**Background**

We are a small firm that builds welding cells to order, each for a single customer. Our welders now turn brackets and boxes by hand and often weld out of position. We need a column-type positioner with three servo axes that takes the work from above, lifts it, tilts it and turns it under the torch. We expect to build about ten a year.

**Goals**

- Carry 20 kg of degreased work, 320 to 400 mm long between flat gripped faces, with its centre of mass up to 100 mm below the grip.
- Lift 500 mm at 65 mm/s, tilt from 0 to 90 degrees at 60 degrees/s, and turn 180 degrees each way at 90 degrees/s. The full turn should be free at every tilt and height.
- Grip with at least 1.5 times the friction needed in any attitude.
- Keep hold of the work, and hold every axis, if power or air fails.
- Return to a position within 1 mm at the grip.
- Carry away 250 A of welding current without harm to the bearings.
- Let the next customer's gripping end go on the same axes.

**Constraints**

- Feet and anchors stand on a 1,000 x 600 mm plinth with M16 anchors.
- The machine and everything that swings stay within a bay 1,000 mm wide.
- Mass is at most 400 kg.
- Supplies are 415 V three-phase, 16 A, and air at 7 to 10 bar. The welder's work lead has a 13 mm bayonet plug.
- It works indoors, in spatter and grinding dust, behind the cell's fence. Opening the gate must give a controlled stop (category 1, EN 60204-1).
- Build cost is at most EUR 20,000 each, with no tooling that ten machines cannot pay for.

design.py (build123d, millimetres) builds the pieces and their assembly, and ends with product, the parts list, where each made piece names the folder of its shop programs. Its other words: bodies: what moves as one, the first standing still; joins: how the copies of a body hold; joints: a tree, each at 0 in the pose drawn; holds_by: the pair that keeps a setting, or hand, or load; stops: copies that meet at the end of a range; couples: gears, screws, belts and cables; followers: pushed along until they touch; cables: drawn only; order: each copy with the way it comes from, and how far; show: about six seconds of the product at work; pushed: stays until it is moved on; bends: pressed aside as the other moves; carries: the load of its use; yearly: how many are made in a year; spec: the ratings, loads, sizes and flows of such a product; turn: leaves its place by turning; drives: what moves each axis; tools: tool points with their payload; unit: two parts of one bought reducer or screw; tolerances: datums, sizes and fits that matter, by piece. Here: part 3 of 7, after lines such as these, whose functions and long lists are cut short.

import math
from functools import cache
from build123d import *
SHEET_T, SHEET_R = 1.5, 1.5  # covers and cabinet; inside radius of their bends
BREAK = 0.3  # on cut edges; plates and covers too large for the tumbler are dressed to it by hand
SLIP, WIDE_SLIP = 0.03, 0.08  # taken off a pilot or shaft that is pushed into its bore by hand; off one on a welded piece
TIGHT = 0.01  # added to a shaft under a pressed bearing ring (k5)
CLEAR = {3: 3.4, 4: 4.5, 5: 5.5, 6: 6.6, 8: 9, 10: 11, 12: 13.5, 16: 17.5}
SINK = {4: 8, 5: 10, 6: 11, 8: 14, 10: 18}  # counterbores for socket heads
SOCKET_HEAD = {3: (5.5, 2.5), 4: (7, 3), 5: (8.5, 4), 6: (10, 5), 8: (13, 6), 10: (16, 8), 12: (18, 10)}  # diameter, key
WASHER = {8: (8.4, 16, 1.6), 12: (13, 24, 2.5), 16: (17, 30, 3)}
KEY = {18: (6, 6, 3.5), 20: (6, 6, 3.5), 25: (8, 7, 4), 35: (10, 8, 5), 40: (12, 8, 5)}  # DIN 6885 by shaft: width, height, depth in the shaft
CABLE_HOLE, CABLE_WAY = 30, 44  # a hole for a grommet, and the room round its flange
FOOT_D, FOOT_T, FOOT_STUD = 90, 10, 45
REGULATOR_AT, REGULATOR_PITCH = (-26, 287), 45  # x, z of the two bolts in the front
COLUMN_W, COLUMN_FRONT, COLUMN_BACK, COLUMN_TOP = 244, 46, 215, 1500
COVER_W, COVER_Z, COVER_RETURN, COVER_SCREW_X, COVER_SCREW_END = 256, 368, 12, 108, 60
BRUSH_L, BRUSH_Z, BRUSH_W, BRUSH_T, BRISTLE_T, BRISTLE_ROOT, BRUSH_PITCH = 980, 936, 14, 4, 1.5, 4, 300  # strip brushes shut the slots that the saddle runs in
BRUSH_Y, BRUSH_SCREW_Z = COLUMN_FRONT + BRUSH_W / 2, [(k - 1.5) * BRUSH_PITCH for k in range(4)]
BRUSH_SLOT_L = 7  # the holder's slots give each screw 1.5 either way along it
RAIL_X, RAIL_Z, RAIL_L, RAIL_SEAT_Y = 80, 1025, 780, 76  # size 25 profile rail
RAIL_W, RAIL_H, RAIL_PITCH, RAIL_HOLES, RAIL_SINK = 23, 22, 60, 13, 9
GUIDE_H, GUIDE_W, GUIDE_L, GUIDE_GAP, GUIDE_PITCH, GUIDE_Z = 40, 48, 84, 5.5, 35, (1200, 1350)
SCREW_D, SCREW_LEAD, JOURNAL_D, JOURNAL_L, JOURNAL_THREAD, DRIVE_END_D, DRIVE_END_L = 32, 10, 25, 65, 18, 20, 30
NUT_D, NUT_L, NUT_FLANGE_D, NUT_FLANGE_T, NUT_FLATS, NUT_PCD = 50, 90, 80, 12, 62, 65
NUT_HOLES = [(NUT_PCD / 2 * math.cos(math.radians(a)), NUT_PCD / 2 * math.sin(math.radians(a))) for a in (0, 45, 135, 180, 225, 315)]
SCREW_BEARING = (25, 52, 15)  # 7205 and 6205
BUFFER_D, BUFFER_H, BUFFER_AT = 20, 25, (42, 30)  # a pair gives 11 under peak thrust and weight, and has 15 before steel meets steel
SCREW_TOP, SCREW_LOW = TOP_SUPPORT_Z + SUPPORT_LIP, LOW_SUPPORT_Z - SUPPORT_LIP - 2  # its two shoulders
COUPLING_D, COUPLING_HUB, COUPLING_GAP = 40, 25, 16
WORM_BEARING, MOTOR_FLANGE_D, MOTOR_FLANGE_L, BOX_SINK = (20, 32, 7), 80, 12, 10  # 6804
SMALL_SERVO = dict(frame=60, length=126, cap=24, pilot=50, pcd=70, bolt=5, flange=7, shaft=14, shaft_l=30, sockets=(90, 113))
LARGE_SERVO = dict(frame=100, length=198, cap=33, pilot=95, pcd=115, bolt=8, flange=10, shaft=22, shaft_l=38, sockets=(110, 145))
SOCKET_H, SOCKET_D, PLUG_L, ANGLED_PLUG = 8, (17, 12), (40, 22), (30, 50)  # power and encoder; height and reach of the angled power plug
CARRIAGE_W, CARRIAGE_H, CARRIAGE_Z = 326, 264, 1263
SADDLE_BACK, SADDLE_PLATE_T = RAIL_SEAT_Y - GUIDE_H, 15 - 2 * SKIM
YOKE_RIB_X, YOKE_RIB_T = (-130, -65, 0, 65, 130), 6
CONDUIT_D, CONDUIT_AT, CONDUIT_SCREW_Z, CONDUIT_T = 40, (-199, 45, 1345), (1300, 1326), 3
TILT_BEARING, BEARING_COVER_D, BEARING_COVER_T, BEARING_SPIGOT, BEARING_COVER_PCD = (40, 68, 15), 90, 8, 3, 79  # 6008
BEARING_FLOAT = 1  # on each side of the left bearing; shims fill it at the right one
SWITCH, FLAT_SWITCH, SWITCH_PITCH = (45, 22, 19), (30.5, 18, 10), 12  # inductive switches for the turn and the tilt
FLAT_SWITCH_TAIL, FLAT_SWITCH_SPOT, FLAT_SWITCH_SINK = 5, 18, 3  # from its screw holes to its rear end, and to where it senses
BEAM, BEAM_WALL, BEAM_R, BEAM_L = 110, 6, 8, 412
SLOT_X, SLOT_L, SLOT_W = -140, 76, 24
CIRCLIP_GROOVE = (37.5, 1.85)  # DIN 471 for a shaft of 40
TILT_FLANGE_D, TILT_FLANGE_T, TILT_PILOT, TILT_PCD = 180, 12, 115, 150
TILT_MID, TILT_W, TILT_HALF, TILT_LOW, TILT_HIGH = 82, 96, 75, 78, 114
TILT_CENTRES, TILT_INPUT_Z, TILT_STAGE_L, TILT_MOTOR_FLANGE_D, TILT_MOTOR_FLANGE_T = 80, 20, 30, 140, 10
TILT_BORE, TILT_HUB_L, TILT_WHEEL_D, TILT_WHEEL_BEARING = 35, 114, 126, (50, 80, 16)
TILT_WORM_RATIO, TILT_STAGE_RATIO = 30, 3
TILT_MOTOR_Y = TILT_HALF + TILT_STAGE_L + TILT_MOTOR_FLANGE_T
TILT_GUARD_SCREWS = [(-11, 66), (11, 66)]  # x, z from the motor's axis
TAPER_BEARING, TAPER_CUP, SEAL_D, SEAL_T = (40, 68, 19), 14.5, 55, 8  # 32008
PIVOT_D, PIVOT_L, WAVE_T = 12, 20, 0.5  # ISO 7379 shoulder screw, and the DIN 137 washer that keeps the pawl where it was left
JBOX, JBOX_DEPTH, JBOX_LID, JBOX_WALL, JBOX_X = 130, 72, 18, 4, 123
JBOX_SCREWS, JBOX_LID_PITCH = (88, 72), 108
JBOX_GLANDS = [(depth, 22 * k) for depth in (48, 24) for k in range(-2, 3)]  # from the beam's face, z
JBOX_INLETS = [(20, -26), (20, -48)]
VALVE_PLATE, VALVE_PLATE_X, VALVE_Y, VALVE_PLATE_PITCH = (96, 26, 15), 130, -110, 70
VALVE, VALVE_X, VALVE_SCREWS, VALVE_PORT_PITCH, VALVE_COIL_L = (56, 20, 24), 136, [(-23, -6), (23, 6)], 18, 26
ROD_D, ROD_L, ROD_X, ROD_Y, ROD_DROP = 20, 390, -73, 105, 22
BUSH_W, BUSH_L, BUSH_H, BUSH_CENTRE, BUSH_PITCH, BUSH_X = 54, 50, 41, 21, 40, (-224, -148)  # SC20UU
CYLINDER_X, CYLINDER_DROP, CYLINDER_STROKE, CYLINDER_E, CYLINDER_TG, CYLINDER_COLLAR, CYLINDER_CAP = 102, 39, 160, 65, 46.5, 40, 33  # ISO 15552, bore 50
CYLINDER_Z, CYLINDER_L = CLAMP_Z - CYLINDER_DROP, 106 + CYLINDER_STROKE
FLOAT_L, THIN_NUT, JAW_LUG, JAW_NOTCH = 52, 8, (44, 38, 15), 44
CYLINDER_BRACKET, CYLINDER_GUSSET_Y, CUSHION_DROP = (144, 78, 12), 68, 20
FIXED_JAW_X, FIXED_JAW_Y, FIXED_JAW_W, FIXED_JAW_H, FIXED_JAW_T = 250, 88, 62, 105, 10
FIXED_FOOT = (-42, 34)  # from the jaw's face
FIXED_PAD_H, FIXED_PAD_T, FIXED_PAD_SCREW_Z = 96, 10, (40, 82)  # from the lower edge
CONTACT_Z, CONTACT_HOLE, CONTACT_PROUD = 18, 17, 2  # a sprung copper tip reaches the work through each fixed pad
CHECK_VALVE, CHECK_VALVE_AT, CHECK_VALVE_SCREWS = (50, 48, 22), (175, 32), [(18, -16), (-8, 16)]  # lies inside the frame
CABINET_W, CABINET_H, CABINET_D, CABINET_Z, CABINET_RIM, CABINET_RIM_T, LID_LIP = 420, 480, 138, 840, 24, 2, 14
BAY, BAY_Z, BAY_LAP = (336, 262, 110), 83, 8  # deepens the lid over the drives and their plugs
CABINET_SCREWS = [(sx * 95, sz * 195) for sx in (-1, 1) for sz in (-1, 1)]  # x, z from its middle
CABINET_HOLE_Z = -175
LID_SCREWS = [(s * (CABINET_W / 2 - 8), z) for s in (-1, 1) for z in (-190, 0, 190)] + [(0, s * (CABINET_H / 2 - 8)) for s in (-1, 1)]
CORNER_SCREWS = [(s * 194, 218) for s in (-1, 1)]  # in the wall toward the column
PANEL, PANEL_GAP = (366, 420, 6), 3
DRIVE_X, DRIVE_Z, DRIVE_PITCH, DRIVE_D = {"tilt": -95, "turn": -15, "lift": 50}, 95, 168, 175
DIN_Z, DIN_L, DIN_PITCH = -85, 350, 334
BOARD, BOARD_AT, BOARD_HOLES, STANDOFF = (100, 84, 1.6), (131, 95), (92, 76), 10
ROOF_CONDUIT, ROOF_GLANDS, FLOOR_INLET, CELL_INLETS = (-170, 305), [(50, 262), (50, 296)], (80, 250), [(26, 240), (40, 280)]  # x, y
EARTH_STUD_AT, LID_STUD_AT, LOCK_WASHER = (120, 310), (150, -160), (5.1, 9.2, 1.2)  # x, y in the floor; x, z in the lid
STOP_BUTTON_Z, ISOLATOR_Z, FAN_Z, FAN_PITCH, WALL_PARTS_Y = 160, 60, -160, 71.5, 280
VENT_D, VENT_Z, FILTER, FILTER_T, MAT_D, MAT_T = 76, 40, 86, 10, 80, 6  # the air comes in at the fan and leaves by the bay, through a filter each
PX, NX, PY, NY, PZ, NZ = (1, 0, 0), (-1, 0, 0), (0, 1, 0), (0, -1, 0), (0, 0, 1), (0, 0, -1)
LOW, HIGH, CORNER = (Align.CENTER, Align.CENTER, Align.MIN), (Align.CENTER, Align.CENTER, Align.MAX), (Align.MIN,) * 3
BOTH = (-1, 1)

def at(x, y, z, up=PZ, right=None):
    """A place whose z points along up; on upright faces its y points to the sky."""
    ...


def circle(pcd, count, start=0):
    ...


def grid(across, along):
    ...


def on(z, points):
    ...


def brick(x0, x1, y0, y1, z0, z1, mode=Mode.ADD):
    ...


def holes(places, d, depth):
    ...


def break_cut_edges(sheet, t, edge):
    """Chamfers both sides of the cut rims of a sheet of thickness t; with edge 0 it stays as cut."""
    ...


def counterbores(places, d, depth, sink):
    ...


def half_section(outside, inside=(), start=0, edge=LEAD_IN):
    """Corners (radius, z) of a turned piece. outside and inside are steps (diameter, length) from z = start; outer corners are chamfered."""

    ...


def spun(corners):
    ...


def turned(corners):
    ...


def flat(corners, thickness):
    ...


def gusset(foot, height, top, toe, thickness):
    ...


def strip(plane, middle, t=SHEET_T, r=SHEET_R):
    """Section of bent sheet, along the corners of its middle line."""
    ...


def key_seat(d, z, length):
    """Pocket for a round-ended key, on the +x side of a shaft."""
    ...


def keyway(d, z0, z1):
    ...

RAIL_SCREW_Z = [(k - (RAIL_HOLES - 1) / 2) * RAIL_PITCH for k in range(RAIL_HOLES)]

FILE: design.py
def make_fixed_jaw():
    with BuildPart() as jaw:
        Box(FIXED_JAW_W, FIXED_JAW_H, FIXED_JAW_T, align=(Align.CENTER, Align.MIN, Align.MIN))
        holes([(0, z, FIXED_JAW_T) for z in FIXED_PAD_SCREW_Z], 5, FIXED_JAW_T)
        holes([(0, CONTACT_Z, FIXED_JAW_T)], 16, FIXED_JAW_T)
    return jaw.part


def make_fixed_jaw_rib():
    return gusset(FIXED_FOOT[1] - FIXED_JAW_T, FIXED_JAW_H - 3, 7, 14, YOKE_RIB_T)


def make_fixed_pad():
    with BuildPart() as pad:
        Box(FIXED_JAW_W, FIXED_PAD_H, FIXED_PAD_T, align=(Align.CENTER, Align.MIN, Align.MIN))
        counterbores([(0, z, FIXED_PAD_T) for z in FIXED_PAD_SCREW_Z], 5, FIXED_PAD_T, 6)
        holes([(0, CONTACT_Z, FIXED_PAD_T)], CONTACT_HOLE, FIXED_PAD_T)
    return pad.part


# ================================================================== cabinet; walls, roof, floor, rim and bay are welded tight all round
CABINET_WALL_D, VENT_SCREWS = CABINET_D - CABINET_RIM_T, grid(FAN_PITCH, FAN_PITCH)


def make_cabinet():
    """x, y and z as in the machine; the origin is the middle of the wall that lies on the column."""
    x, wall, side_y = (CABINET_W - SHEET_T) / 2, SHEET_T / 2, WALL_PARTS_Y - COLUMN_BACK
    with BuildPart() as cabinet:
        extrude(strip(Plane.XY, [(-x, CABINET_WALL_D), (-x, wall), (x, wall), (x, CABINET_WALL_D)]), amount=CABINET_H / 2 - SHEET_T, both=True)
        holes([at(px, 0, pz, NY) for px, pz in CABINET_SCREWS + CORNER_SCREWS], CLEAR[5], SHEET_T)
        holes([at(0, 0, CABINET_HOLE_Z, NY)], CABLE_HOLE, SHEET_T)
        holes([at(-CABINET_W / 2, side_y, pz, NX) for pz in (STOP_BUTTON_Z, ISOLATOR_Z)], 22.5, SHEET_T)
        holes([at(-CABINET_W / 2, side_y, FAN_Z, NX)], VENT_D, SHEET_T)
        holes([at(-CABINET_W / 2, side_y + dy, FAN_Z + dz, NX) for dy, dz in VENT_SCREWS], CLEAR[4], SHEET_T)
    return cabinet.part


def end_sheet(width, depth):
    """Shuts the end of a U of sheet, whose middle wall lies on y = 0."""
    with BuildSketch() as outline:
        Rectangle(width, depth, align=(Align.CENTER, Align.MIN))
        fillet(outline.vertices().group_by(Axis.Y)[0], SHEET_R + SHEET_T)
    return outline.sketch


def cabinet_end(openings, edge):
    """Each opening is its place in the machine, and the thread that it clears."""
    with BuildPart() as sheet:
        extrude(end_sheet(CABINET_W, CABINET_WALL_D), amount=SHEET_T)
        break_cut_edges(sheet, SHEET_T, edge)
        for (x, y), d in openings:
            holes([(x, y - COLUMN_BACK, SHEET_T)], d + 0.5, SHEET_T)
    return sheet.part


def make_cabinet_roof(edge=BREAK):
    return cabinet_end([(ROOF_CONDUIT, CONDUIT_D), (ROOF_GLANDS[0], 20), (ROOF_GLANDS[1], 12)], edge)


def make_cabinet_floor(edge=BREAK):
    return cabinet_end([(FLOOR_INLET, 32), (EARTH_STUD_AT, 5), *[(inlet, 12) for inlet in CELL_INLETS]], edge)


def make_cabinet_rim():
    with BuildPart() as rim:
        with BuildSketch():
            RectangleRounded(CABINET_W, CABINET_H, 1)
            RectangleRounded(CABINET_W - 2 * CABINET_RIM, CABINET_H - 2 * CABINET_RIM, 4, mode=Mode.SUBTRACT)
        extrude(amount=CABINET_RIM_T)
        holes(on(CABINET_RIM_T, LID_SCREWS), 6.4, CABINET_RIM_T)  # for M5 clinch nuts
    return rim.part


def make_cabinet_lid(edge=BREAK):
    """z = 0 is its inner face; the lips reach over the cabinet."""
    x, y, wall = CABINET_W / 2 + SHEET_R + SHEET_T / 2, CABINET_H / 2 + SHEET_R + SHEET_T / 2, SHEET_T / 2
    corner = SHEET_R + SHEET_T / 2 + 1
    with BuildPart() as lid:
        extrude(strip(Plane.XZ, [(-x, -LID_LIP), (-x, wall), (x, wall), (x, -LID_LIP)]), amount=y - corner, both=True)
        extrude(strip(Plane.YZ, [(-y, -LID_LIP), (-y, wall), (y, wall), (y, -LID_LIP)]), amount=x - corner, both=True)
        break_cut_edges(lid, SHEET_T, edge)
        holes(on(SHEET_T, LID_SCREWS + [(-LID_STUD_AT[0], LID_STUD_AT[1])]), CLEAR[5], SHEET_T)
        with BuildSketch():
            with Locations((0, BAY_Z)):
                RectangleRounded(BAY[0] - 2 * BAY_LAP, BAY[1] - 2 * BAY_LAP, 10)
        extrude(amount=SHEET_T, mode=Mode.SUBTRACT)
    return lid.part


def make_lid_bay():
    """It stands on z = 0."""
    y, z = (BAY[1] - SHEET_T) / 2, BAY[2] - SHEET_T / 2
    with BuildPart() as bay:
        extrude(strip(Plane.YZ, [(-y, 0), (-y, z), (y, z), (y, 0)]), amount=BAY[0] / 2 - SHEET_T, both=True)
        holes([(0, VENT_Z, BAY[2])], VENT_D, SHEET_T)
        holes([(dx, VENT_Z + dy, BAY[2]) for dx, dy in VENT_SCREWS], CLEAR[4], SHEET_T)
    return bay.part


def make_bay_side(edge=BREAK):
    with BuildPart() as sheet:
        extrude(end_sheet(*BAY[1:]), amount=SHEET_T)
        break_cut_edges(sheet, SHEET_T, edge)
    return sheet.part


DRIVE_SCREWS = [(x, DRIVE_Z + s * DRIVE_PITCH / 2) for x in DRIVE_X.values() for s in BOTH]
DIN_SCREWS = [(s * DIN_PITCH / 2, DIN_Z) for s in BOTH]
BOARD_POSTS = [(BOARD_AT[0] + x, BOARD_AT[1] + z) for x, z in grid(*BOARD_HOLES)]


def make_mounting_plate():
    """Drawn as seen from the column."""
    with BuildPart() as plate:
        with BuildSketch():
            RectangleRounded(*PANEL[:2], 5)
            with Locations((0, -PANEL[1] / 2)):  # open below, so that the plate lifts off the cables
                SlotCenterToCenter(PANEL[1] + 2 * CABINET_HOLE_Z, CABLE_WAY, rotation=90, mode=Mode.SUBTRACT)
        extrude(amount=PANEL[2])
        holes(on(PANEL[2], CABINET_SCREWS), CLEAR[5], PANEL[2])
        holes(on(PANEL[2], DRIVE_SCREWS + DIN_SCREWS), 4, PANEL[2])
        holes(on(PANEL[2], BOARD_POSTS), 3, PANEL[2])
    return plate.part


def make_brake_board():
    with BuildPart() as board:
        Box(*BOARD, align=LOW)
        holes(on(BOARD[2], grid(*BOARD_HOLES)), 3.2, BOARD[2])
    return board.part


# ================================================================== standard parts
BUTTON_HEAD = {4: (7.6, 2.2, 2.5), 5: (9.5, 2.75, 3)}  # diameter, height, key
HEXAGON = {4: (7, 2.8, 3.2), 5: (8, 3.5, 4.7), 8: (13, 5.3, 6.8), 16: (24, 10, 14.8)}  # across flats, height of a bolt's head and of a nut
THIN_NUTS, NYLON_NUT = {8: 4, 16: THIN_NUT}, {4: (6.6, 5)}  # height; the insert's diameter, and the height over it
THICK_WASHER_T = 4  # DIN 6340
SHIM = (55, TILT_BEARING[1] - 0.2, BEARING_FLOAT)  # DIN 988; its outside is d12
CLINCH = (8.7, 2, 6.4, 0.9)


def hexagon(across, z0, z1, mode=Mode.ADD):
    with BuildSketch(Plane.XY.offset(z0)) as outline:
        RegularPolygon(across / 2, 6, major_radius=False)
    extrude(outline.sketch, amount=z1 - z0, mode=mode)


def rounds(places, d, length):
    with Locations(*places):
        Cylinder(d / 2, length, align=LOW)


def make_ring(bore, d, length):
    return turned([(bore / 2, 0), (d / 2, 0), (d / 2, length), (bore / 2, length)])


@cache
def make_standard(designation):
    """Screws bear on z = 0 with the shank toward -z; nuts, washers and pins stand on z = 0."""
    norm, size = designation.split()
    d, length = (int(float(n)) for n in (size.lstrip("M") + "x0").split("x")[:2])
    tip = min(0.12 * d, 0.6)
    shank = [(0, -length), (d / 2 - tip, -length), (d / 2, tip - length)]
    with BuildPart() as part:
        if norm == "ISO4762":
            head, key = SOCKET_HEAD[d]
            add(turned(shank + [(d / 2, 0), (head / 2, 0), (head / 2, 0.9 * d), (head / 2 - 0.08 * d, d), (0, d)]))
            hexagon(key, 0.45 * d, d, Mode.SUBTRACT)
        elif norm == "ISO7380":
            head, height, key = BUTTON_HEAD[d]
            add(turned(shank + [(d / 2, 0), (head / 2, 0), (head / 2, 0.2 * height), (0.4 * head, 0.65 * height), (0.25 * head, height), (0, height)]))
            hexagon(key, 0.4 * height, height, Mode.SUBTRACT)
        elif norm == "ISO10642":
            add(turned(shank + [(d / 2, -0.62 * d), (1.12 * d, 0), (0, 0)]))
            hexagon(SOCKET_HEAD[d][1] * 0.8, -0.4 * d, 0, Mode.SUBTRACT)
        elif norm == "ISO4026":
            add(turned(shank + [(d / 2, 0), (0, 0)]))
            hexagon(d / 2, -0.45 * d, 0, Mode.SUBTRACT)
        elif norm == "ISO4017":
            add(turned(shank + [(d / 2, 0), (0, 0)]))
            hexagon(HEXAGON[d][0], 0, HEXAGON[d][1])
        elif norm in ("ISO4032", "ISO4035"):
            height = HEXAGON[d][2] if norm == "ISO4032" else THIN_NUTS[d]
            hexagon(HEXAGON[d][0], 0, height)
            holes([(0, 0, height)], d, height)
        elif norm == "ISO10511":
            collar, height = NYLON_NUT[d]
            hexagon(HEXAGON[d][0], 0, HEXAGON[d][2])
            rounds([(0, 0, 0)], collar, height)
            holes([(0, 0, height)], d, height)
        elif norm == "ISO7089":
            add(make_ring(*WASHER[d]))
        elif norm == "DIN137":
            add(make_ring(*WASHER[d][:2], WAVE_T))
        elif norm == "ISO2338":
            add(turned(half_section([(d, length)], edge=0.5)))
        elif norm == "CLINCH":
            add(turned(half_section([(CLINCH[2], CLINCH[3]), CLINCH[:2]], [(d, CLINCH[1] + CLINCH[3])], -CLINCH[3], 0)))
    return part.part


def make_key(d, length, square=False):
    """Lies in the pocket of a shaft of diameter d, on its +x side."""
    width, height, depth = KEY[d]
    with BuildPart() as key:
        with BuildSketch(Plane.YZ.offset(d / 2 - depth)):
            (Rectangle if square else SlotOverall)(length, width, rotation=90)
        extrude(amount=height)
    return key.part


PIVOT_NECK, PIVOT_THREAD = 3, 13


def make_pawl_pivot():
    """Its shoulder stands on z = 0."""
    with BuildPart() as screw:
        revolve(spun(half_section([(10, PIVOT_THREAD), (7.9, PIVOT_NECK), (PIVOT_D - 0.04, PIVOT_L), (18, 8)], start=-PIVOT_THREAD - PIVOT_NECK, edge=0.4)), Axis.Z)
        hexagon(6, PIVOT_L + 3, PIVOT_L + 8, Mode.SUBTRACT)
    return screw.part


def make_flanged_bush(bore, d, length, flange, t):
    """Its flange lies on z = 0."""
    return turned(half_section([(d, length - t), (flange, t)], [(bore, length)], t - length, 0.5))


CIRCLIPS = {25: (23.9, 1.2, 3, 4.4), 40: (CIRCLIP_GROOVE[0], 1.75, 4.4, 6)}  # groove, thickness, width, lug


def make_circlip(d):
    groove, thickness, width, lug = CIRCLIPS[d]
    with BuildPart() as ring:
        with BuildSketch():
            with Locations((0, 0.2 * width)):
                Circle(groove / 2 + 0.8 * width)
            Rectangle(0.4 * d, groove / 2 + lug, align=(Align.CENTER, Align.MAX))
            Circle(groove / 2 + lug, mode=Mode.INTERSECT)
            Circle(groove / 2, mode=Mode.SUBTRACT)
            Rectangle(0.14 * d, d, align=(Align.CENTER, Align.MAX), mode=Mode.SUBTRACT)
        extrude(amount=thickness)
    return ring.part


LOCK_NUTS = {25: (38, 7), 40: (58, 9)}  # KM5 and KM8


def make_slotted_nut(d):
    outside, height = LOCK_NUTS[d]
    with BuildPart() as nut:
        add(turned([(d / 2, 0), (outside / 2 - 3, 0), (outside / 2, 2), (outside / 2, height), (d / 2, height)]))
        with PolarLocations(outside / 2, 4):
            Box(4, 5, height, align=LOW, mode=Mode.SUBTRACT)
    return nut.part


def race(bore, outside):
    return bore + 0.32 * (outside - bore), outside - 0.32 * (outside - bore)


def ball_track(bore, outside, width, play=0):
    with Locations((0, 0, width / 2)):
        Torus((bore + outside) / 4, 0.14 * (outside - bore) + play, mode=Mode.SUBTRACT if play else Mode.ADD)


def make_inner_ring(bore, outside, width):
    with BuildPart() as ring:
        add(make_ring(bore, race(bore, outside)[0], width))
        ball_track(bore, outside, width, 0.03)
    return ring.part


def make_outer_ring(bore, outside, width):
    """With its balls and seals, which stand back from the faces."""
    inner, outer = (d / 2 for d in race(bore, outside))
    with BuildPart() as ring:
        add(turned([(inner + 0.03, 0.3), (outer, 0.3), (outer, 0), (outside / 2, 0), (outside / 2, width), (outer, width), (outer, width - 0.3), (inner + 0.03, width - 0.3)]))
        ball_track(bore, outside, width)
    return ring.part


def make_sealed_bearing(bore, outside, width):
    return turned(half_section([(outside, width)], [(bore + 0.06, width)], edge=0.5))


def make_bearing_cup():
    return turned([(28.2, 0), (TAPER_BEARING[1] / 2, 0), (TAPER_BEARING[1] / 2, TAPER_CUP), (31.8, TAPER_CUP)])


def make_bearing_cone():
    """With its rollers and cage."""
    bore, width = TAPER_BEARING[0] / 2, TAPER_BEARING[2]
    return turned([(bore, 0), (23.5, 0), (23.5, 2), (28.66, 2), (31.76, TAPER_CUP), (31.76, 16.5), (26.5, 16.5), (26.5, width), (bore, width)])


def make_shaft_seal():
    """Its rubber rim is 0.2 over the seat, its lip 0.6 under the shaft."""
    lip, rim = SEAL_D / 2 - 0.3, TAPER_BEARING[1] / 2 + 0.1
    return turned([(rim, 0), (rim, SEAL_T), (rim - 1.5, SEAL_T), (rim - 1.5, 1.5), (lip + 3, 1.5), (lip + 3, SEAL_T - 1), (lip, SEAL_T - 2), (lip + 1, 0)])


def make_levelling_foot():
    return turned([(0, 0), (FOOT_D / 2, 0), (FOOT_D / 2, FOOT_T - 3), (FOOT_D / 2 - 3, FOOT_T), (8, FOOT_T), (8, FOOT_T + FOOT_STUD - 1), (7, FOOT_T + FOOT_STUD), (0, FOOT_T + FOOT_STUD)])


# ================================================================== bought: guides and ball screw
def rail_section(play):
    wide, waist = RAIL_W / 2 + play, RAIL_W / 2 - 3.2 + play
    half = [(wide, 0), (wide, 10), (waist, 12.8), (waist, 15), (wide, 17.6), (wide, RAIL_H - 1 + play), (wide - 1, RAIL_H + play)]
    with BuildSketch(Plane.YZ) as section:
        Polygon(*half, *[(-y, z) for y, z in half[::-1]], align=None)
    return section.sketch


def make_rail():
    with BuildPart() as rail:
        extrude(rail_section(0), amount=RAIL_L / 2, both=True)
        places = [(x, 0, RAIL_H) for x in RAIL_SCREW_Z]
        holes(places, 7, RAIL_H)
        holes(places, SINK[6], RAIL_SINK)
    return rail.part


GUIDE_TAPS = on(GUIDE_H, grid(GUIDE_PITCH, GUIDE_PITCH))


def make_guide_block():
    with BuildPart() as block:
        brick(-29, 29, -GUIDE_W / 2, GUIDE_W / 2, GUIDE_GAP, GUIDE_H)
        brick(-GUIDE_L / 2, GUIDE_L / 2, 0.7 - GUIDE_W / 2, GUIDE_W / 2 - 0.7, GUIDE_GAP, GUIDE_H - 1.7)  # end caps with wipers
        extrude(rail_section(0.05), amount=GUIDE_L / 2, both=True, mode=Mode.SUBTRACT)
        holes(GUIDE_TAPS, 6, 8)
    return block.part


SCREW_L = SCREW_TOP - SCREW_LOW
SCREW_KEY_Z = SCREW_L + JOURNAL_L + DRIVE_END_L - COUPLING_HUB / 2


def make_ball_screw():
    """z = 0 is the shoulder at the floating bearing."""
    width, groove = SCREW_BEARING[2], CIRCLIPS[JOURNAL_D][0]
    steps = [(JOURNAL_D, 3.7), (groove, 1.3), (JOURNAL_D + TIGHT, width), (SCREW_D, SCREW_L), (JOURNAL_D + TIGHT, 2 * width), (JOURNAL_D, JOURNAL_L - 2 * width), (DRIVE_END_D, DRIVE_END_L)]
    with BuildPart() as screw:
        revolve(spun(half_section(steps, start=-width - 5, edge=0)), Axis.Z)
        key_seat(DRIVE_END_D, SCREW_KEY_Z, 20)
    return screw.part


def make_ball_nut():
    """z = 0 is the seat of its flange."""
    with BuildPart() as nut:
        revolve(spun(half_section([(NUT_FLANGE_D, NUT_FLANGE_T), (NUT_D - SLIP, NUT_L - NUT_FLANGE_T)], [(SCREW_D + 0.1, NUT_L)], -NUT_FLANGE_T)), Axis.Z)
        Box(NUT_FLANGE_D + 2, NUT_FLATS, 2 * NUT_L, mode=Mode.INTERSECT)
        holes(on(0, NUT_HOLES), CLEAR[8], NUT_FLANGE_T)
    return nut.part


def make_buffer():
    return turned(half_section([(6, 8), (BUFFER_D, BUFFER_H)], start=-8))


def bristle_row(tip, mode=Mode.ADD):
    """Its root is crimped in the holder."""
    brick(tip, BRISTLE_ROOT - BRUSH_W / 2, 2 - BRUSH_L / 2, BRUSH_L / 2 - 2, (BRUSH_T - BRISTLE_T) / 2, (BRUSH_T + BRISTLE_T) / 2, mode)


def make_brush_holder():
    """x points to the rear, and y up."""
    with BuildPart() as holder:
        Box(BRUSH_W, BRUSH_L, BRUSH_T, align=LOW)
        bristle_row(-BRUSH_W, Mode.SUBTRACT)
        with BuildSketch():
            with Locations(*[(0, z) for z in BRUSH_SCREW_Z]):
                SlotOverall(BRUSH_SLOT_L, CLEAR[4], rotation=90)
        extrude(amount=BRUSH_T, mode=Mode.SUBTRACT)
    return holder.part


def make_brush_bristles():
    """They reach to the cover's return, and part where the saddle stands."""
    tip, middle = COVER_RETURN + 1 - BRUSH_Y, CARRIAGE_Z - BRUSH_Z
    with BuildPart() as bristles:
        bristle_row(tip)
        brick(tip, SADDLE_BACK - BRUSH_Y, middle - CARRIAGE_H / 2, middle + CARRIAGE_H / 2, 0, BRUSH_T, Mode.SUBTRACT)
    return bristles.part


def sector(inner, outer, middle, span, z0, z1):
    with Locations(Pos(0, 0, z0) * Rot(0, 0, middle - span / 2)):
        add(revolve(spun([(inner, 0), (outer, 0), (outer, z1 - z0), (inner, z1 - z0)]), Axis.Z, span, mode=Mode.PRIVATE))


HUB_SET_SCREW = at(0, -COUPLING_D / 2, 10, NY)


def make_coupling_hub():
    with BuildPart() as hub:
        Cylinder(COUPLING_D / 2, COUPLING_HUB, align=LOW)
        for k in range(3):
            sector(12, COUPLING_D / 2, 30 + 120 * k, 36, COUPLING_HUB, COUPLING_HUB + COUPLING_GAP - 2)
        holes([(0, 0, COUPLING_HUB)], DRIVE_END_D, COUPLING_HUB)
        keyway(DRIVE_END_D, 0, COUPLING_HUB)
        holes([HUB_SET_SCREW], 5, COUPLING_D / 2)
    return hub.part

def make_coupling_spider():
    with BuildPart() as spider:
        add(make_ring(18, 23.8, COUPLING_GAP))
        for k in range(6):
            sector(11, COUPLING_D / 2 - 0.5, 60 * k, 24, 0, COUPLING_GAP)
    return spider.part


# ================================================================== bought: servo motors; the flange face is z = 0 and the shaft points to +z
def servo_rooms(size):
    """Depths behind the flange at which windings, brake and encoder begin and end."""
    front, rear = size["flange"] + 8, size["length"] - size["cap"]
    brake = rear - 0.35 * size["frame"]
    return (front, brake - 8), (brake, rear - 2), (rear + 6, rear + 14)


def servo_sockets(size):
    return [at(0, -size["frame"] / 2 - SOCKET_H, -z, NY) for z in size["sockets"]]


def make_servo_case(size):
    side, length, bolt = size["frame"], size["length"], size["bolt"]
    corners, room = circle(size["pcd"], 4, 45), 0.86 * size["frame"]
    windings, brake, _ = servo_rooms(size)
    with BuildPart() as case:
        with BuildSketch():
            RectangleRounded(side, side, 0.06 * side)
        extrude(amount=-size["flange"])
        with BuildSketch() as body:
            Rectangle(side, side)
            chamfer(body.vertices(), 0.29 * side)
        extrude(amount=size["cap"] - length)
        with BuildSketch() as cap:
            Rectangle(side - 2, side - 2)
            chamfer(cap.vertices(), 0.29 * side)
        extrude(amount=-length)
        rounds([(0, 0, 0)], size["pilot"] - SLIP, 3)
        for socket, d in zip(servo_sockets(size), SOCKET_D):
            rounds([socket * Pos(0, 0, -SOCKET_H - 2)], d + 4, SOCKET_H + 2)
            holes([socket], d, SOCKET_H)
        holes(on(0, corners), CLEAR[bolt], size["flange"])
        holes([(0, 0, 3)], size["shaft"] + 0.06, length)
        holes([(0, 0, 2 - windings[0])], room, windings[1] - windings[0] + 4)
        holes([(0, 0, -brake[0])], room, length - brake[0] - 3)
    return case.part


def make_servo_stator(size):
    begin, end = servo_rooms(size)[0]
    with BuildPart() as stator:
        with Locations((0, 0, -end)):
            add(make_ring(0.48 * size["frame"], 0.86 * size["frame"], end - begin))
    return stator.part


def motor_key(size, z0, z1, play=0, mode=Mode.ADD):
    width = round(size["shaft"] / 3) + play
    brick(0, size["shaft"] / 2 + 2 + 3 * play, -width / 2, width / 2, z0, z1, mode)


def make_servo_rotor(size):
    """Shaft with its key, magnets, brake disc and code disc."""
    windings, brake, encoder = servo_rooms(size)
    with BuildPart() as rotor:
        rounds([(0, 0, 2 - encoder[0])], size["shaft"], encoder[0] - 2 + size["shaft_l"])
        rounds([(0, 0, -windings[1])], 0.48 * size["frame"] - 1, windings[1] - windings[0])
        rounds([(0, 0, -brake[1] + 4)], 0.62 * size["frame"], 3)
        rounds([(0, 0, 1 - encoder[0])], 0.4 * size["frame"], 1)
        motor_key(size, 8, size["shaft_l"] - 2)
    return rotor.part


def make_servo_brake(size):
    begin, end = servo_rooms(size)[1]
    hub, disc = size["shaft"] + 2, 0.62 * size["frame"] + 2
    return turned(half_section([(0.86 * size["frame"], end - begin)], [(hub, 3.8), (disc, 3.4), (hub, end - begin - 7.2)], -end, 0))


def make_servo_encoder(size):
    begin, end = servo_rooms(size)[2]
    return turned(half_section([(0.5 * size["frame"], end - begin - 2), (0.86 * size["frame"], 2)], start=-end, edge=0))


def make_plug(k):
    """Straight plug for the power (k = 0) or the encoder; z = 0 is the mouth of its socket."""
    d = SOCKET_D[k]
    return turned(half_section([(d, SOCKET_H - 1), (d + 3, 10), (d + 1, PLUG_L[k] - 10)], start=1 - SOCKET_H, edge=0.5))


def make_angled_plug():
    """Power plug whose cable leaves toward -x."""
    d, (height, reach) = SOCKET_D[0], ANGLED_PLUG
    with BuildPart() as plug:
        revolve(spun(half_section([(d, SOCKET_H - 1), (d + 3, height + 10)], start=1 - SOCKET_H, edge=0.5)), Axis.Z)
        rounds([at(0, 0, height, NX)], d + 1, reach)
    return plug.part


# ================================================================== bought: worm gearboxes
def worm_axis(box):
    """The worm's own z points to the motor, from the wheel's middle plane."""
    return at(-box["centres"], 0, box["foot"] + box["height"] / 2, PY)


def motor_face(box):
    return worm_axis(box) * Pos(0, 0, box["half"] + MOTOR_FLANGE_L)


def motor_taps(face, size):
    return [face * Pos(x, y, 0) for x, y in circle(size["pcd"], 4, 45)]


def oil_plug_places(box):
    """On the nose, and beside the worm's end cap."""
    middle = box["foot"] + box["height"] / 2
    return [at(box["nose"] - 2, 0, middle, PX), at(-9, 1 - box["half"], middle, NY)]


def make_finned_housing(box):
    low, height, nose, back, half = box["foot"], box["height"], box["nose"], box["back"], box["half"]
    worm, top, sole, fin = worm_axis(box), low + height, 9, 2.5
    hub, seat_d, seat_l = box["bearing"]
    gap = (height - 2 * sole - box["fins"] * fin) / (box["fins"] + 1)
    with BuildPart() as housing:
        with BuildSketch(Plane.XY.offset(low), Plane.XY.offset(top - sole)):
            with Locations(((nose - back - 3) / 2, 0)):
                RectangleRounded(nose + back - 3, 2 * half - 2, 4)
        extrude(amount=sole)
        with BuildSketch(*[Plane.XY.offset(low + sole + gap + k * (gap + fin)) for k in range(box["fins"])]):
            with Locations(((nose - back) / 2, 0)):
                RectangleRounded(nose + back - 8, 2 * half - 6, 6)
        extrude(amount=fin)
        with BuildSketch(Plane.XY.offset(low)):
            Circle(box["wheel"] / 2 + 5)
            with Locations((-box["centres"], 0)):
                Rectangle(42, 2 * half)
            with Locations(*box["holes"]):
                Circle(7)
        extrude(amount=height)
        for side in BOTH:  # mounting feet on the nose
            for z in (low, top - sole):
                brick(nose - 8, nose, side * (half - 30), side * (half - 1), z, z + sole)
                holes([at(nose, side * (half - k), z + sole / 2, PX) for k in (9, 22)], 5, 4)
        for plug, d in zip(oil_plug_places(box), (24, 17)):
            rounds([plug * Pos(0, 0, -14)], d, 14)
        brick(1, 18, 2 - half, 16 - half, low + height / 2 - 11, low + height / 2 + 11)  # pad for the rating plate
        rounds([worm * Pos(0, 0, half)], MOTOR_FLANGE_D, MOTOR_FLANGE_L)
        if low:
            rounds([(0, 0, 0)], 2 * nose, low)
            brick(-back - 26, 0, -half + 4, half - 4, 3, 11)
        rounds([(0, 0, -3.5)], box["pilot"] - SLIP, 3.5)
        holes([(0, 0, top)], hub + 0.2, height)
        holes([(0, 0, low)], hub + 4, low + 4)
        holes([(0, 0, top - 4)], seat_d, height - 8)
        holes([(0, 0, top - 4 - seat_l)], box["wheel"] + 3, height - 8 - 2 * seat_l)
        holes([motor_face(box)], WORM_BEARING[1], 2 * half + MOTOR_FLANGE_L)
        holes([motor_face(box)], SMALL_SERVO["pilot"], 3.5)
        holes(motor_taps(motor_face(box), SMALL_SERVO), SMALL_SERVO["bolt"], MOTOR_FLANGE_L)
        holes(oil_plug_places(box), 10, 7)
        counterbores(on(top, box["holes"]), 6, top, BOX_SINK)
    return housing.part


def make_worm_wheel(bore, hub, length, wheel, face):
    """Bronze rim on a hollow hub; the teeth are not drawn. z = 0 is its middle."""
    with BuildPart() as piece:
        revolve(spun(half_section([(hub, (length - face) / 2), (wheel, face), (hub, (length - face) / 2)], [(bore, length)], -length / 2, 0.5)), Axis.Z)
        keyway(bore, -length / 2, length / 2)
    return piece.part


def make_finned_wheel(box):
    hub, _, seat_l = box["bearing"]
    return make_worm_wheel(box["bore"], hub, box["height"] + 2, box["wheel"], box["height"] - 2 * seat_l - 9)


def motor_bore(size, z):
    """The motor's shaft goes in here; z is its flange face."""
    holes([(0, 0, z)], size["shaft"] + SLIP, size["shaft_l"] + 1)
    motor_key(size, z - size["shaft_l"], z, 0.1, Mode.SUBTRACT)


def make_hollow_worm(box):
    half, journal = box["half"], WORM_BEARING[0]
    with BuildPart() as worm:
        revolve(spun(half_section([(journal, 8.1), (journal + 3, half - 39.1), (2 * box["centres"] - box["wheel"] - 0.4, 52), (journal + 3, half - 39.1), (journal, 20.1)], start=5 - half, edge=0.4)), Axis.Z)
        motor_bore(SMALL_SERVO, half + MOTOR_FLANGE_L)
    return worm.part


def make_end_cap(d):
    return turned([(0, -0.8), (d / 2 - 2, -0.8), (d / 2 - 1.5, 0), (d / 2, 0), (d / 2, -4), (0, -4)])


def make_oil_plug():
    with BuildPart() as plug:
        revolve(spun(half_section([(10, 6), (14, 3)], start=-6, edge=0.5)), Axis.Z)
        hexagon(5, -1, 3, Mode.SUBTRACT)
    return plug.part


# The tilt gearbox, with y and z as in the machine
TILT_BODY_W, TILT_COVER_D, TILT_COVER_T, TILT_COVER_PCD, TILT_WORM_BEARING = 82, 136, 6, 120, (25, 47, 12)
TILT_FOOT_HOLES = [(TILT_MID + s * 39, z) for s in BOTH for z in (88, -50)]
TILT_WORM, TILT_INPUT = at(TILT_MID, 0, TILT_CENTRES, PY), at(TILT_MID, TILT_MOTOR_Y, TILT_INPUT_Z, PY)
TILT_COVER = at(TILT_MID + TILT_BODY_W / 2, 0, 0, PX)
TILT_OIL_PLUG = at(TILT_MID, -TILT_HALF, -60, NY)
TILT_FLANGE_TAPS = [at(0, y, z, NX) for y, z in circle(TILT_PCD, 6)]
TILT_COVER_TAPS = [TILT_COVER * Pos(x, y, 0) for x, y in circle(TILT_COVER_PCD, 8, 22.5)]
TILT_GUARD_TAPS = [at(TILT_MID + x, TILT_MOTOR_Y, TILT_INPUT_Z + z, PY) for x, z in TILT_GUARD_SCREWS]
STAGE_GEAR_D = 2 * (TILT_CENTRES - TILT_INPUT_Z) * TILT_STAGE_RATIO / (TILT_STAGE_RATIO + 1)
STAGE_PINION_D, STAGE_FACE = STAGE_GEAR_D / TILT_STAGE_RATIO, 18


def make_tilt_housing():
    left, right, wall = TILT_MID - TILT_W / 2, TILT_MID + TILT_W / 2, TILT_HALF - 6
    inner_left, inner_right = TILT_MID - TILT_BODY_W / 2, TILT_MID + TILT_BODY_W / 2
    flange = at(0, 0, 0, PX)
    with BuildPart() as housing:
        with Locations(flange):
            add(turned(half_section([(TILT_PILOT - SLIP, 4), (TILT_FLANGE_D, TILT_FLANGE_T), (TILT_PILOT, inner_left - TILT_FLANGE_T)], start=-4)))
        rib = flat([(50, TILT_FLANGE_T), (TILT_FLANGE_D / 2 - 3, TILT_FLANGE_T), (66, inner_left), (50, inner_left)], 6)
        with Locations(*[flange * Rot(0, 0, 15 + 30 * k) * at(0, 3, 0, NY) for k in range(12)]):
            add(rib)
        with BuildSketch(Plane.YZ.offset(inner_left)):
            with Locations((0, (62 - TILT_LOW) / 2 + 2)):
                RectangleRounded(2 * wall, TILT_LOW + 58, 10)
            Circle(TILT_COVER_D / 2 + 0.5)
        extrude(amount=TILT_BODY_W)
        brick(inner_left + 6, inner_right - 6, -wall, wall, 40, TILT_CENTRES + 8)
        rounds([TILT_WORM * Pos(0, 0, -TILT_HALF)], 66, 2 * TILT_HALF)
        brick(left, right, -TILT_HALF, 13 - TILT_HALF, 70, TILT_HIGH)
        for side in BOTH:  # feet and ribs, front and rear
            brick(left, right, side * TILT_HALF, side * (TILT_HALF - 13), -TILT_LOW, -32)
            for z in (-13, 4, 21, 38):
                brick(inner_left, inner_right, side * (wall - 2), side * (TILT_HALF - 2), z, z + 4)
            brick(TILT_MID - 3, TILT_MID + 3, side * (wall - 2), side * (TILT_HALF - 2), -32, TILT_CENTRES - 28)
            brick(left, right, side * TILT_HALF, side * 40, -TILT_LOW, 10 - TILT_LOW)
        brick(TILT_MID + 8, inner_right - 3, 2 - wall, 3 - TILT_HALF, -29, -17)  # pad for the rating plate
        with BuildSketch(Plane.XZ.offset(-TILT_HALF)) as stage:
            with Locations((TILT_MID, TILT_CENTRES - 4), (TILT_MID, TILT_INPUT_Z)):
                Circle(STAGE_GEAR_D / 2 + 8)
            with Locations((TILT_MID, (TILT_CENTRES - 4 + TILT_INPUT_Z) / 2)):
                Rectangle(STAGE_GEAR_D + 16, TILT_CENTRES - 4 - TILT_INPUT_Z)
        extrude(amount=TILT_STAGE_L, dir=PY)
        rounds([TILT_INPUT * Pos(0, 0, -TILT_MOTOR_FLANGE_T)], TILT_MOTOR_FLANGE_D, TILT_MOTOR_FLANGE_T)
        bell = TILT_INPUT * Pos(0, 0, -TILT_MOTOR_FLANGE_T)  # a ribbed cone carries the motor's flange
        with Locations(bell):
            Cone(48, TILT_MOTOR_FLANGE_D / 2 - 6, 16, align=HIGH)
        web = flat([(45, 0), (45, -26), (52, -26), (TILT_MOTOR_FLANGE_D / 2 - 1, 0)], 4)
        with Locations(*[bell * Rot(0, 0, angle) * at(0, 2, 0, NY) for angle in (-60, -30, 0, 180, 210, 240, 270)]):
            add(web)
        holes([at(-4, 0, 0, NX)], 70, inner_left - 4)
        holes([TILT_COVER], TILT_WHEEL_BEARING[0] + 0.2, inner_right)
        holes([TILT_COVER], TILT_WHEEL_BEARING[1], TILT_BODY_W - 2)
        holes([at(TILT_MID + 22, 0, 0, PX)], TILT_WHEEL_D + 4, 44)
        holes([TILT_WORM * Pos(0, 0, TILT_HALF + 6)], TILT_WORM_BEARING[1], 2 * TILT_HALF + 6)
        holes([TILT_WORM * Pos(0, 0, TILT_HALF + TILT_STAGE_L - 4)], STAGE_GEAR_D + 3, STAGE_FACE + 4)
        holes([TILT_INPUT], STAGE_PINION_D - 0.3, TILT_MOTOR_Y - TILT_HALF + 2)
        holes([TILT_INPUT * Pos(0, 0, -6.9)], STAGE_PINION_D + 6.2, 3.2)
        holes([TILT_INPUT], LARGE_SERVO["pilot"], 3.5)
        holes(motor_taps(TILT_INPUT, LARGE_SERVO), LARGE_SERVO["bolt"], TILT_MOTOR_FLANGE_T + 2)
        holes(TILT_GUARD_TAPS, 4, 8)
        holes(TILT_FLANGE_TAPS, 8, TILT_FLANGE_T + 2)
        holes(TILT_COVER_TAPS, 5, 12)
        holes([at(x, -TILT_HALF, z, NY) for x, z in TILT_FOOT_HOLES], 9, 12)
        holes([TILT_OIL_PLUG], 10, 8)
    return housing.part


def make_tilt_side_cover():
    hub = TILT_WHEEL_BEARING[0]
    with BuildPart() as cover:
        revolve(spun([(hub / 2 + 0.1, 0), (TILT_COVER_D / 2, 0), (TILT_COVER_D / 2, TILT_COVER_T), (48, TILT_COVER_T), (45, 15), (35, 15), (35, 11), (hub / 2 + 0.1, 11)]), Axis.Z)
        holes(on(TILT_COVER_T, circle(TILT_COVER_PCD, 8, 22.5)), CLEAR[5], TILT_COVER_T)
    return cover.part


def make_tilt_worm():
    """With the large gear of the helical stage."""
    journal, worm = TILT_WORM_BEARING[0], 2 * TILT_CENTRES - TILT_WHEEL_D - 0.4
    return turned(half_section([(journal, 14.1), (worm, 2 * TILT_HALF - 40.2), (journal, 26.1), (STAGE_GEAR_D, STAGE_FACE)], start=6 - TILT_HALF, edge=0.4))


def make_tilt_pinion():
    """z = 0 is the motor's flange face."""
    length = LARGE_SERVO["shaft_l"] + 3
    with BuildPart() as pinion:
        revolve(spun(half_section([(STAGE_PINION_D - 0.4, length - 10), (STAGE_PINION_D + 6, 3), (STAGE_PINION_D - 0.4, 3)], start=-length, edge=0.4)), Axis.Z)
        motor_bore(LARGE_SERVO, 0)
    return pinion.part


# ================================================================== bought: clamp
def make_guide_rod():
    return turned(half_section([(ROD_D - 0.02, ROD_L)]))  # g6


BUSH_TAPS = [at(x, y, 0, NZ) for x, y in grid(BUSH_PITCH, BUSH_PITCH)]


def make_ball_bush():
    """It seats on z = 0, and the rod runs along y."""
    half = [(BUSH_W / 2, 0), (BUSH_W / 2, 35), (14.4, 35), (11.2, BUSH_H)]
    with BuildPart() as block:
        with BuildSketch(Plane.XZ):
            Polygon(*half, *[(-x, z) for x, z in half[::-1]], align=None)
            with Locations((0, BUSH_CENTRE)):
                Circle(ROD_D / 2 + 0.01, mode=Mode.SUBTRACT)
        extrude(amount=BUSH_L / 2, both=True)
        holes([at(0, s * BUSH_L / 2, BUSH_CENTRE, (0, s, 0)) for s in BOTH], 32, 4)
        holes(BUSH_TAPS, 5.2, BUSH_H)
        holes(BUSH_TAPS, 6, 12)
    return block.part


CYLINDER_TAPS = on(0, grid(CYLINDER_TG, CYLINDER_TG))
CYLINDER_PORTS = [at(0, CYLINDER_E / 2, z, PY) for z in (-CYLINDER_CAP / 2, CYLINDER_CAP / 2 - CYLINDER_L)]
PORT_D, ROD_WH, ROD_THREAD, ELBOW_H, ELBOW_REACH = 13.16, 37, 32, 14.5, 21  # G1/4; ISO 15552
REED, REED_Z = (5.2, 4, 25), (-50, 50 - CYLINDER_L)


def make_cylinder_body():
    """The front cap's face is z = 0, the rod points to +z and the ports face +y."""
    with BuildPart() as body:
        with BuildSketch(Plane.XY, Plane.XY.offset(CYLINDER_CAP - CYLINDER_L)):
            RectangleRounded(CYLINDER_E, CYLINDER_E, 6.5)
            with PolarLocations(CYLINDER_E / 2, 4):  # grooves set off the corner bosses
                with Locations((0, -13), (0, 13)):
                    Rectangle(5, 3, mode=Mode.SUBTRACT)
        extrude(amount=-CYLINDER_CAP)
        with BuildSketch(Plane.XY.offset(-CYLINDER_CAP)):
            RectangleRounded(CYLINDER_E - 3, CYLINDER_E - 3, 8)
            with PolarLocations(CYLINDER_E / 2 - 1.5, 4):
                Rectangle(2 * REED[1], REED[0], mode=Mode.SUBTRACT)  # sensor slots, narrow at the mouth
                with Locations((1 - REED[1], 0)):
                    Rectangle(2, REED[0] + 0.8, mode=Mode.SUBTRACT)
                with Locations((0, -15), (0, 15)):
                    Circle(2.5, mode=Mode.SUBTRACT)
            Circle(25, mode=Mode.SUBTRACT)
        extrude(amount=2 * CYLINDER_CAP - CYLINDER_L)
        rounds([(0, 0, 0)], CYLINDER_COLLAR - 0.1, 26.8)
        rounds([at(0, 0, -CYLINDER_L, NZ)], CYLINDER_COLLAR - 0.1, 4)
        holes([(0, 0, 27)], ROD_D + 0.1, 2 * CYLINDER_CAP)
        holes(CYLINDER_TAPS + [at(x, y, -CYLINDER_L, NZ) for x, y, _ in CYLINDER_TAPS], 8, 16)
        holes(CYLINDER_PORTS, PORT_D, 10)
        holes([port * Pos(-CUSHION_DROP, 0, 0) for port in CYLINDER_PORTS], 6, 2)  # cushion screws
    return body.part


def make_piston_rod():
    """Drawn fully in."""
    piston = CYLINDER_L - 2 * CYLINDER_CAP - CYLINDER_STROKE
    return turned(half_section([(49.8, piston), (ROD_D, CYLINDER_L - CYLINDER_CAP - piston + ROD_WH), (16, ROD_THREAD)], start=CYLINDER_CAP - CYLINDER_L))


def make_floating_joint():
    """z = 0 is the face toward the piston rod."""
    with BuildPart() as joint:
        hexagon(24, -14, 0)
        revolve(spun(half_section([(16, JAW_LUG[2] - 1), (34, FLOAT_L - 14)], start=1 - FLOAT_L - JAW_LUG[2])), Axis.Z)
        holes([(0, 0, 0)], 16, ROD_THREAD - THIN_NUT + 3)
    return joint.part


def make_elbow():
    """The tube goes in from +x."""
    with BuildPart() as elbow:
        rounds([(0, 0, -7)], PORT_D, 7)
        hexagon(16, 0, 5.5)
        rounds([(0, 0, 5.5)], 13.4, ELBOW_H + 1.5)
        rounds([at(0, 0, ELBOW_H, PX)], 12.8, ELBOW_REACH)
        holes([at(ELBOW_REACH, 0, ELBOW_H, PX)], 6, 12)
    return elbow.part


def make_reed_switch():
    with BuildPart() as switch:
        Box(REED[0], REED[2], REED[1], align=LOW)
        Box(REED[0] + 0.8, REED[2], 2, align=LOW)
    return switch.part


VALVE_PORTS = [at(s * VALVE_PORT_PITCH / 2, 0, VALVE[2] + 4) for s in BOTH] + [at(-VALVE[0] / 2 - 8, 0, VALVE[2] / 2, NX)]


def make_valve():
    """With push-in ports of 6; both coils lie at the +x end."""
    with BuildPart() as valve:
        Box(*VALVE, align=LOW)
        brick(VALVE[0] / 2, VALVE[0] / 2 + VALVE_COIL_L, 1 - VALVE[1] / 2, VALVE[1] / 2 - 1, 2, VALVE[2] - 2)
        rounds([port * Pos(0, 0, -9) for port in VALVE_PORTS], 11, 9)
        holes(VALVE_PORTS, 6, 8)
        holes(on(VALVE[2], VALVE_SCREWS), CLEAR[3], VALVE[2])
    return valve.part


CHECK_INLETS = [at(-CHECK_VALVE[0] / 2 - 4, y, CHECK_VALVE[2] / 2, NX) for y in (2, 16)]
PIPE_FITTING = (12, 16)  # takes the steel pipe to the cylinder's rod side: diameter, length
CHECK_OUTLETS = [at(x, -CHECK_VALVE[1] / 2 - length, CHECK_VALVE[2] / 2, NY) for x, length in ((-14, PIPE_FITTING[1]), (-2, 4))]
GAUGE_PORT, GAUGE_PORT_D, GRIP_SWITCH_L = at(-CHECK_VALVE[0] / 2, -14, CHECK_VALVE[2] / 2, NX), 9.73, 40  # G1/8, on the rod side's outlet


def make_check_valve():
    with BuildPart() as valve:
        Box(*CHECK_VALVE, align=LOW)
        rounds([CHECK_OUTLETS[0] * Pos(0, 0, -PIPE_FITTING[1])], *PIPE_FITTING)
        rounds([port * Pos(0, 0, -4) for port in CHECK_INLETS + CHECK_OUTLETS], 10, 4)
        rounds([at(CHECK_VALVE[0] / 2, s * 8, CHECK_VALVE[2] / 2, PX) for s in BOTH], 7, 5)  # buttons that let the trapped air out
        holes(CHECK_INLETS + CHECK_OUTLETS, 6, 10)
        holes([GAUGE_PORT], GAUGE_PORT_D, 8)
        holes(on(CHECK_VALVE[2], CHECK_VALVE_SCREWS), CLEAR[4], CHECK_VALVE[2])
    return valve.part


def make_grip_switch():
    with BuildPart() as switch:
        revolve(spun(half_section([(GAUGE_PORT_D, 13), (16, GRIP_SWITCH_L - 6)], start=-7, edge=0.5)), Axis.Z)
        hexagon(14, 0, 6)
    return switch.part


def make_work_contact():
    """Its head seats on the back of the fixed jaw; the tip is drawn free."""
    with BuildPart() as contact:
        revolve(spun(half_section([(12, CONTACT_PROUD + 3), (16, FIXED_JAW_T + FIXED_PAD_T - 3)], start=-FIXED_JAW_T - FIXED_PAD_T - CONTACT_PROUD)), Axis.Z)
        hexagon(24, 0, 6)
    return contact.part


REGULATOR_TAPS = [at(s * REGULATOR_PITCH / 2, 0, 0, NY) for s in BOTH]
REGULATOR_OUTLET, DUMP_VALVE, DUMP_COIL_H = at(32, 28, 0, PX), (40, 40, 48), 36


def make_regulator():
    """Filter-regulator with bowl, knob and pressure switch; its back is y = 0."""
    with BuildPart() as regulator:
        brick(-32, 32, 0, 52, -22, 22)
        with Locations((0, 28, 0)):
            add(turned([(0, -112), (6, -112), (6, -100), (19, -92), (19, -22), (0, -22)]))
            add(turned(half_section([(36, 20), (30, 32)], start=22)))
        rounds([at(0, 52, 0, PY)], 30, 22)
        holes(REGULATOR_TAPS, 8, 18)
        holes([REGULATOR_OUTLET], PORT_D, 10)
    return regulator.part


def make_dump_valve():
    """The air goes along z; the coil stands on +y, and the silencer hangs below."""
    _, height, length = DUMP_VALVE
    with BuildPart() as valve:
        Box(*DUMP_VALVE, align=LOW)
        rounds([(0, 0, -8)], PORT_D, 8)
        brick(-14, 14, height / 2, height / 2 + DUMP_COIL_H, length / 2 - 11, length / 2 + 11)
        rounds([at(0, -height / 2, length / 2, NY)], 16, 32)
        holes([(0, 0, length)], 6, 12)
    return valve.part


def make_air_inlet():
    with BuildPart() as inlet:
        revolve(spun(half_section([(12, 14), (14, 26)], start=-14)), Axis.Z)
        hexagon(17, 0, 7)
        holes([(0, 0, 26)], 6, 40)
    return inlet.part


# ================================================================== bought: electrics
def make_barrel_switch():
    return turned(half_section([(8, 30)], edge=0.4))


def make_block_switch():
    """It seats on z = 0 and senses at its +x end."""
    with BuildPart() as switch:
        brick(-6, SWITCH[0] - 6, -SWITCH[1] / 2, SWITCH[1] / 2, 0, SWITCH[2])
        holes([(0, s * SWITCH_PITCH / 2, SWITCH[2]) for s in BOTH], CLEAR[3], SWITCH[2])
        holes([(0, s * SWITCH_PITCH / 2, SWITCH[2]) for s in BOTH], 6, 5)
    return switch.part


def make_flat_switch():
    """It seats on z = 0 and senses through its top."""
    length, width, height = FLAT_SWITCH
    with BuildPart() as switch:
        brick(-FLAT_SWITCH_TAIL, length - FLAT_SWITCH_TAIL, -width / 2, width / 2, 0, height)
        holes([(0, s * SWITCH_PITCH / 2, height) for s in BOTH], CLEAR[3], height)
        holes([(0, s * SWITCH_PITCH / 2, height) for s in BOTH], 5.7, FLAT_SWITCH_SINK)
    return switch.part


GROMMET_BORE, GROMMET_D, GROMMET_LIP = 24, 37, 2.2


def make_grommet(wall):
    """The wall reaches down from z = 0."""
    return turned(half_section([(GROMMET_D, GROMMET_LIP), (CABLE_HOLE, wall), (GROMMET_D, GROMMET_LIP)], [(GROMMET_BORE, wall + 2 * GROMMET_LIP)], -wall - GROMMET_LIP, 0.6))


def make_slot_grommet():
    """The beam's wall reaches down from z = 0."""
    with BuildPart() as grommet:
        with BuildSketch(Plane.XY, Plane.XY.offset(-BEAM_WALL - GROMMET_LIP)):
            SlotOverall(SLOT_L + 7, SLOT_W + 7)
        extrude(amount=GROMMET_LIP)
        with BuildSketch():
            SlotOverall(SLOT_L, SLOT_W)
        extrude(amount=-BEAM_WALL)
        with BuildSketch():
            SlotOverall(SLOT_L - 4, SLOT_W - 4)
        extrude(amount=2 * BEAM_WALL, both=True, mode=Mode.SUBTRACT)
    return grommet.part


GLANDS = {12: (15, 7, 22, 7.2), 20: (24, 9, 28, 12), 32: (36, 10, 35, 14), 40: (46, 12, 40, 35)}  # across flats, length of the thread, height, bore


def make_gland(d, plugged=False):
    across, thread_l, height, bore = GLANDS[d]
    with BuildPart() as gland:
        revolve(spun([(0, -thread_l), (d / 2, -thread_l), (d / 2, 0.3 * height), (0.53 * across, 0.3 * height), (0.53 * across, 0.8 * height), (0.42 * across, height), (0, height)]), Axis.Z)
        hexagon(across, 0, 0.2 * height)
        hexagon(across, 0.3 * height, 0.65 * height)
        holes([(0, 0, height)], bore, 2 if plugged else height + thread_l)
    return gland.part


def make_panel_nut(d, across, height):
    with BuildPart() as nut:
        hexagon(across, 0, height)
        holes([(0, 0, height)], d, height)
    return nut.part


JBOX_LID_TAPS = on(JBOX_DEPTH, grid(JBOX_LID_PITCH, JBOX_LID_PITCH))
JBOX_GLAND_TAPS = [at(JBOX / 2, z, depth, PX) for depth, z in JBOX_GLANDS] + [at(-JBOX / 2, z, depth, NX) for depth, z in JBOX_INLETS]
JBOX_ROOF_HOLES = [at(VALVE_PLATE_X - JBOX_X + s * VALVE_PLATE_PITCH / 2, JBOX / 2, -VALVE_Y - BEAM / 2, PY) for s in BOTH]
STRIP, STRIP_TAPS = (20, 96, 17), [(0, s * 42, JBOX_WALL + 5) for s in BOTH]
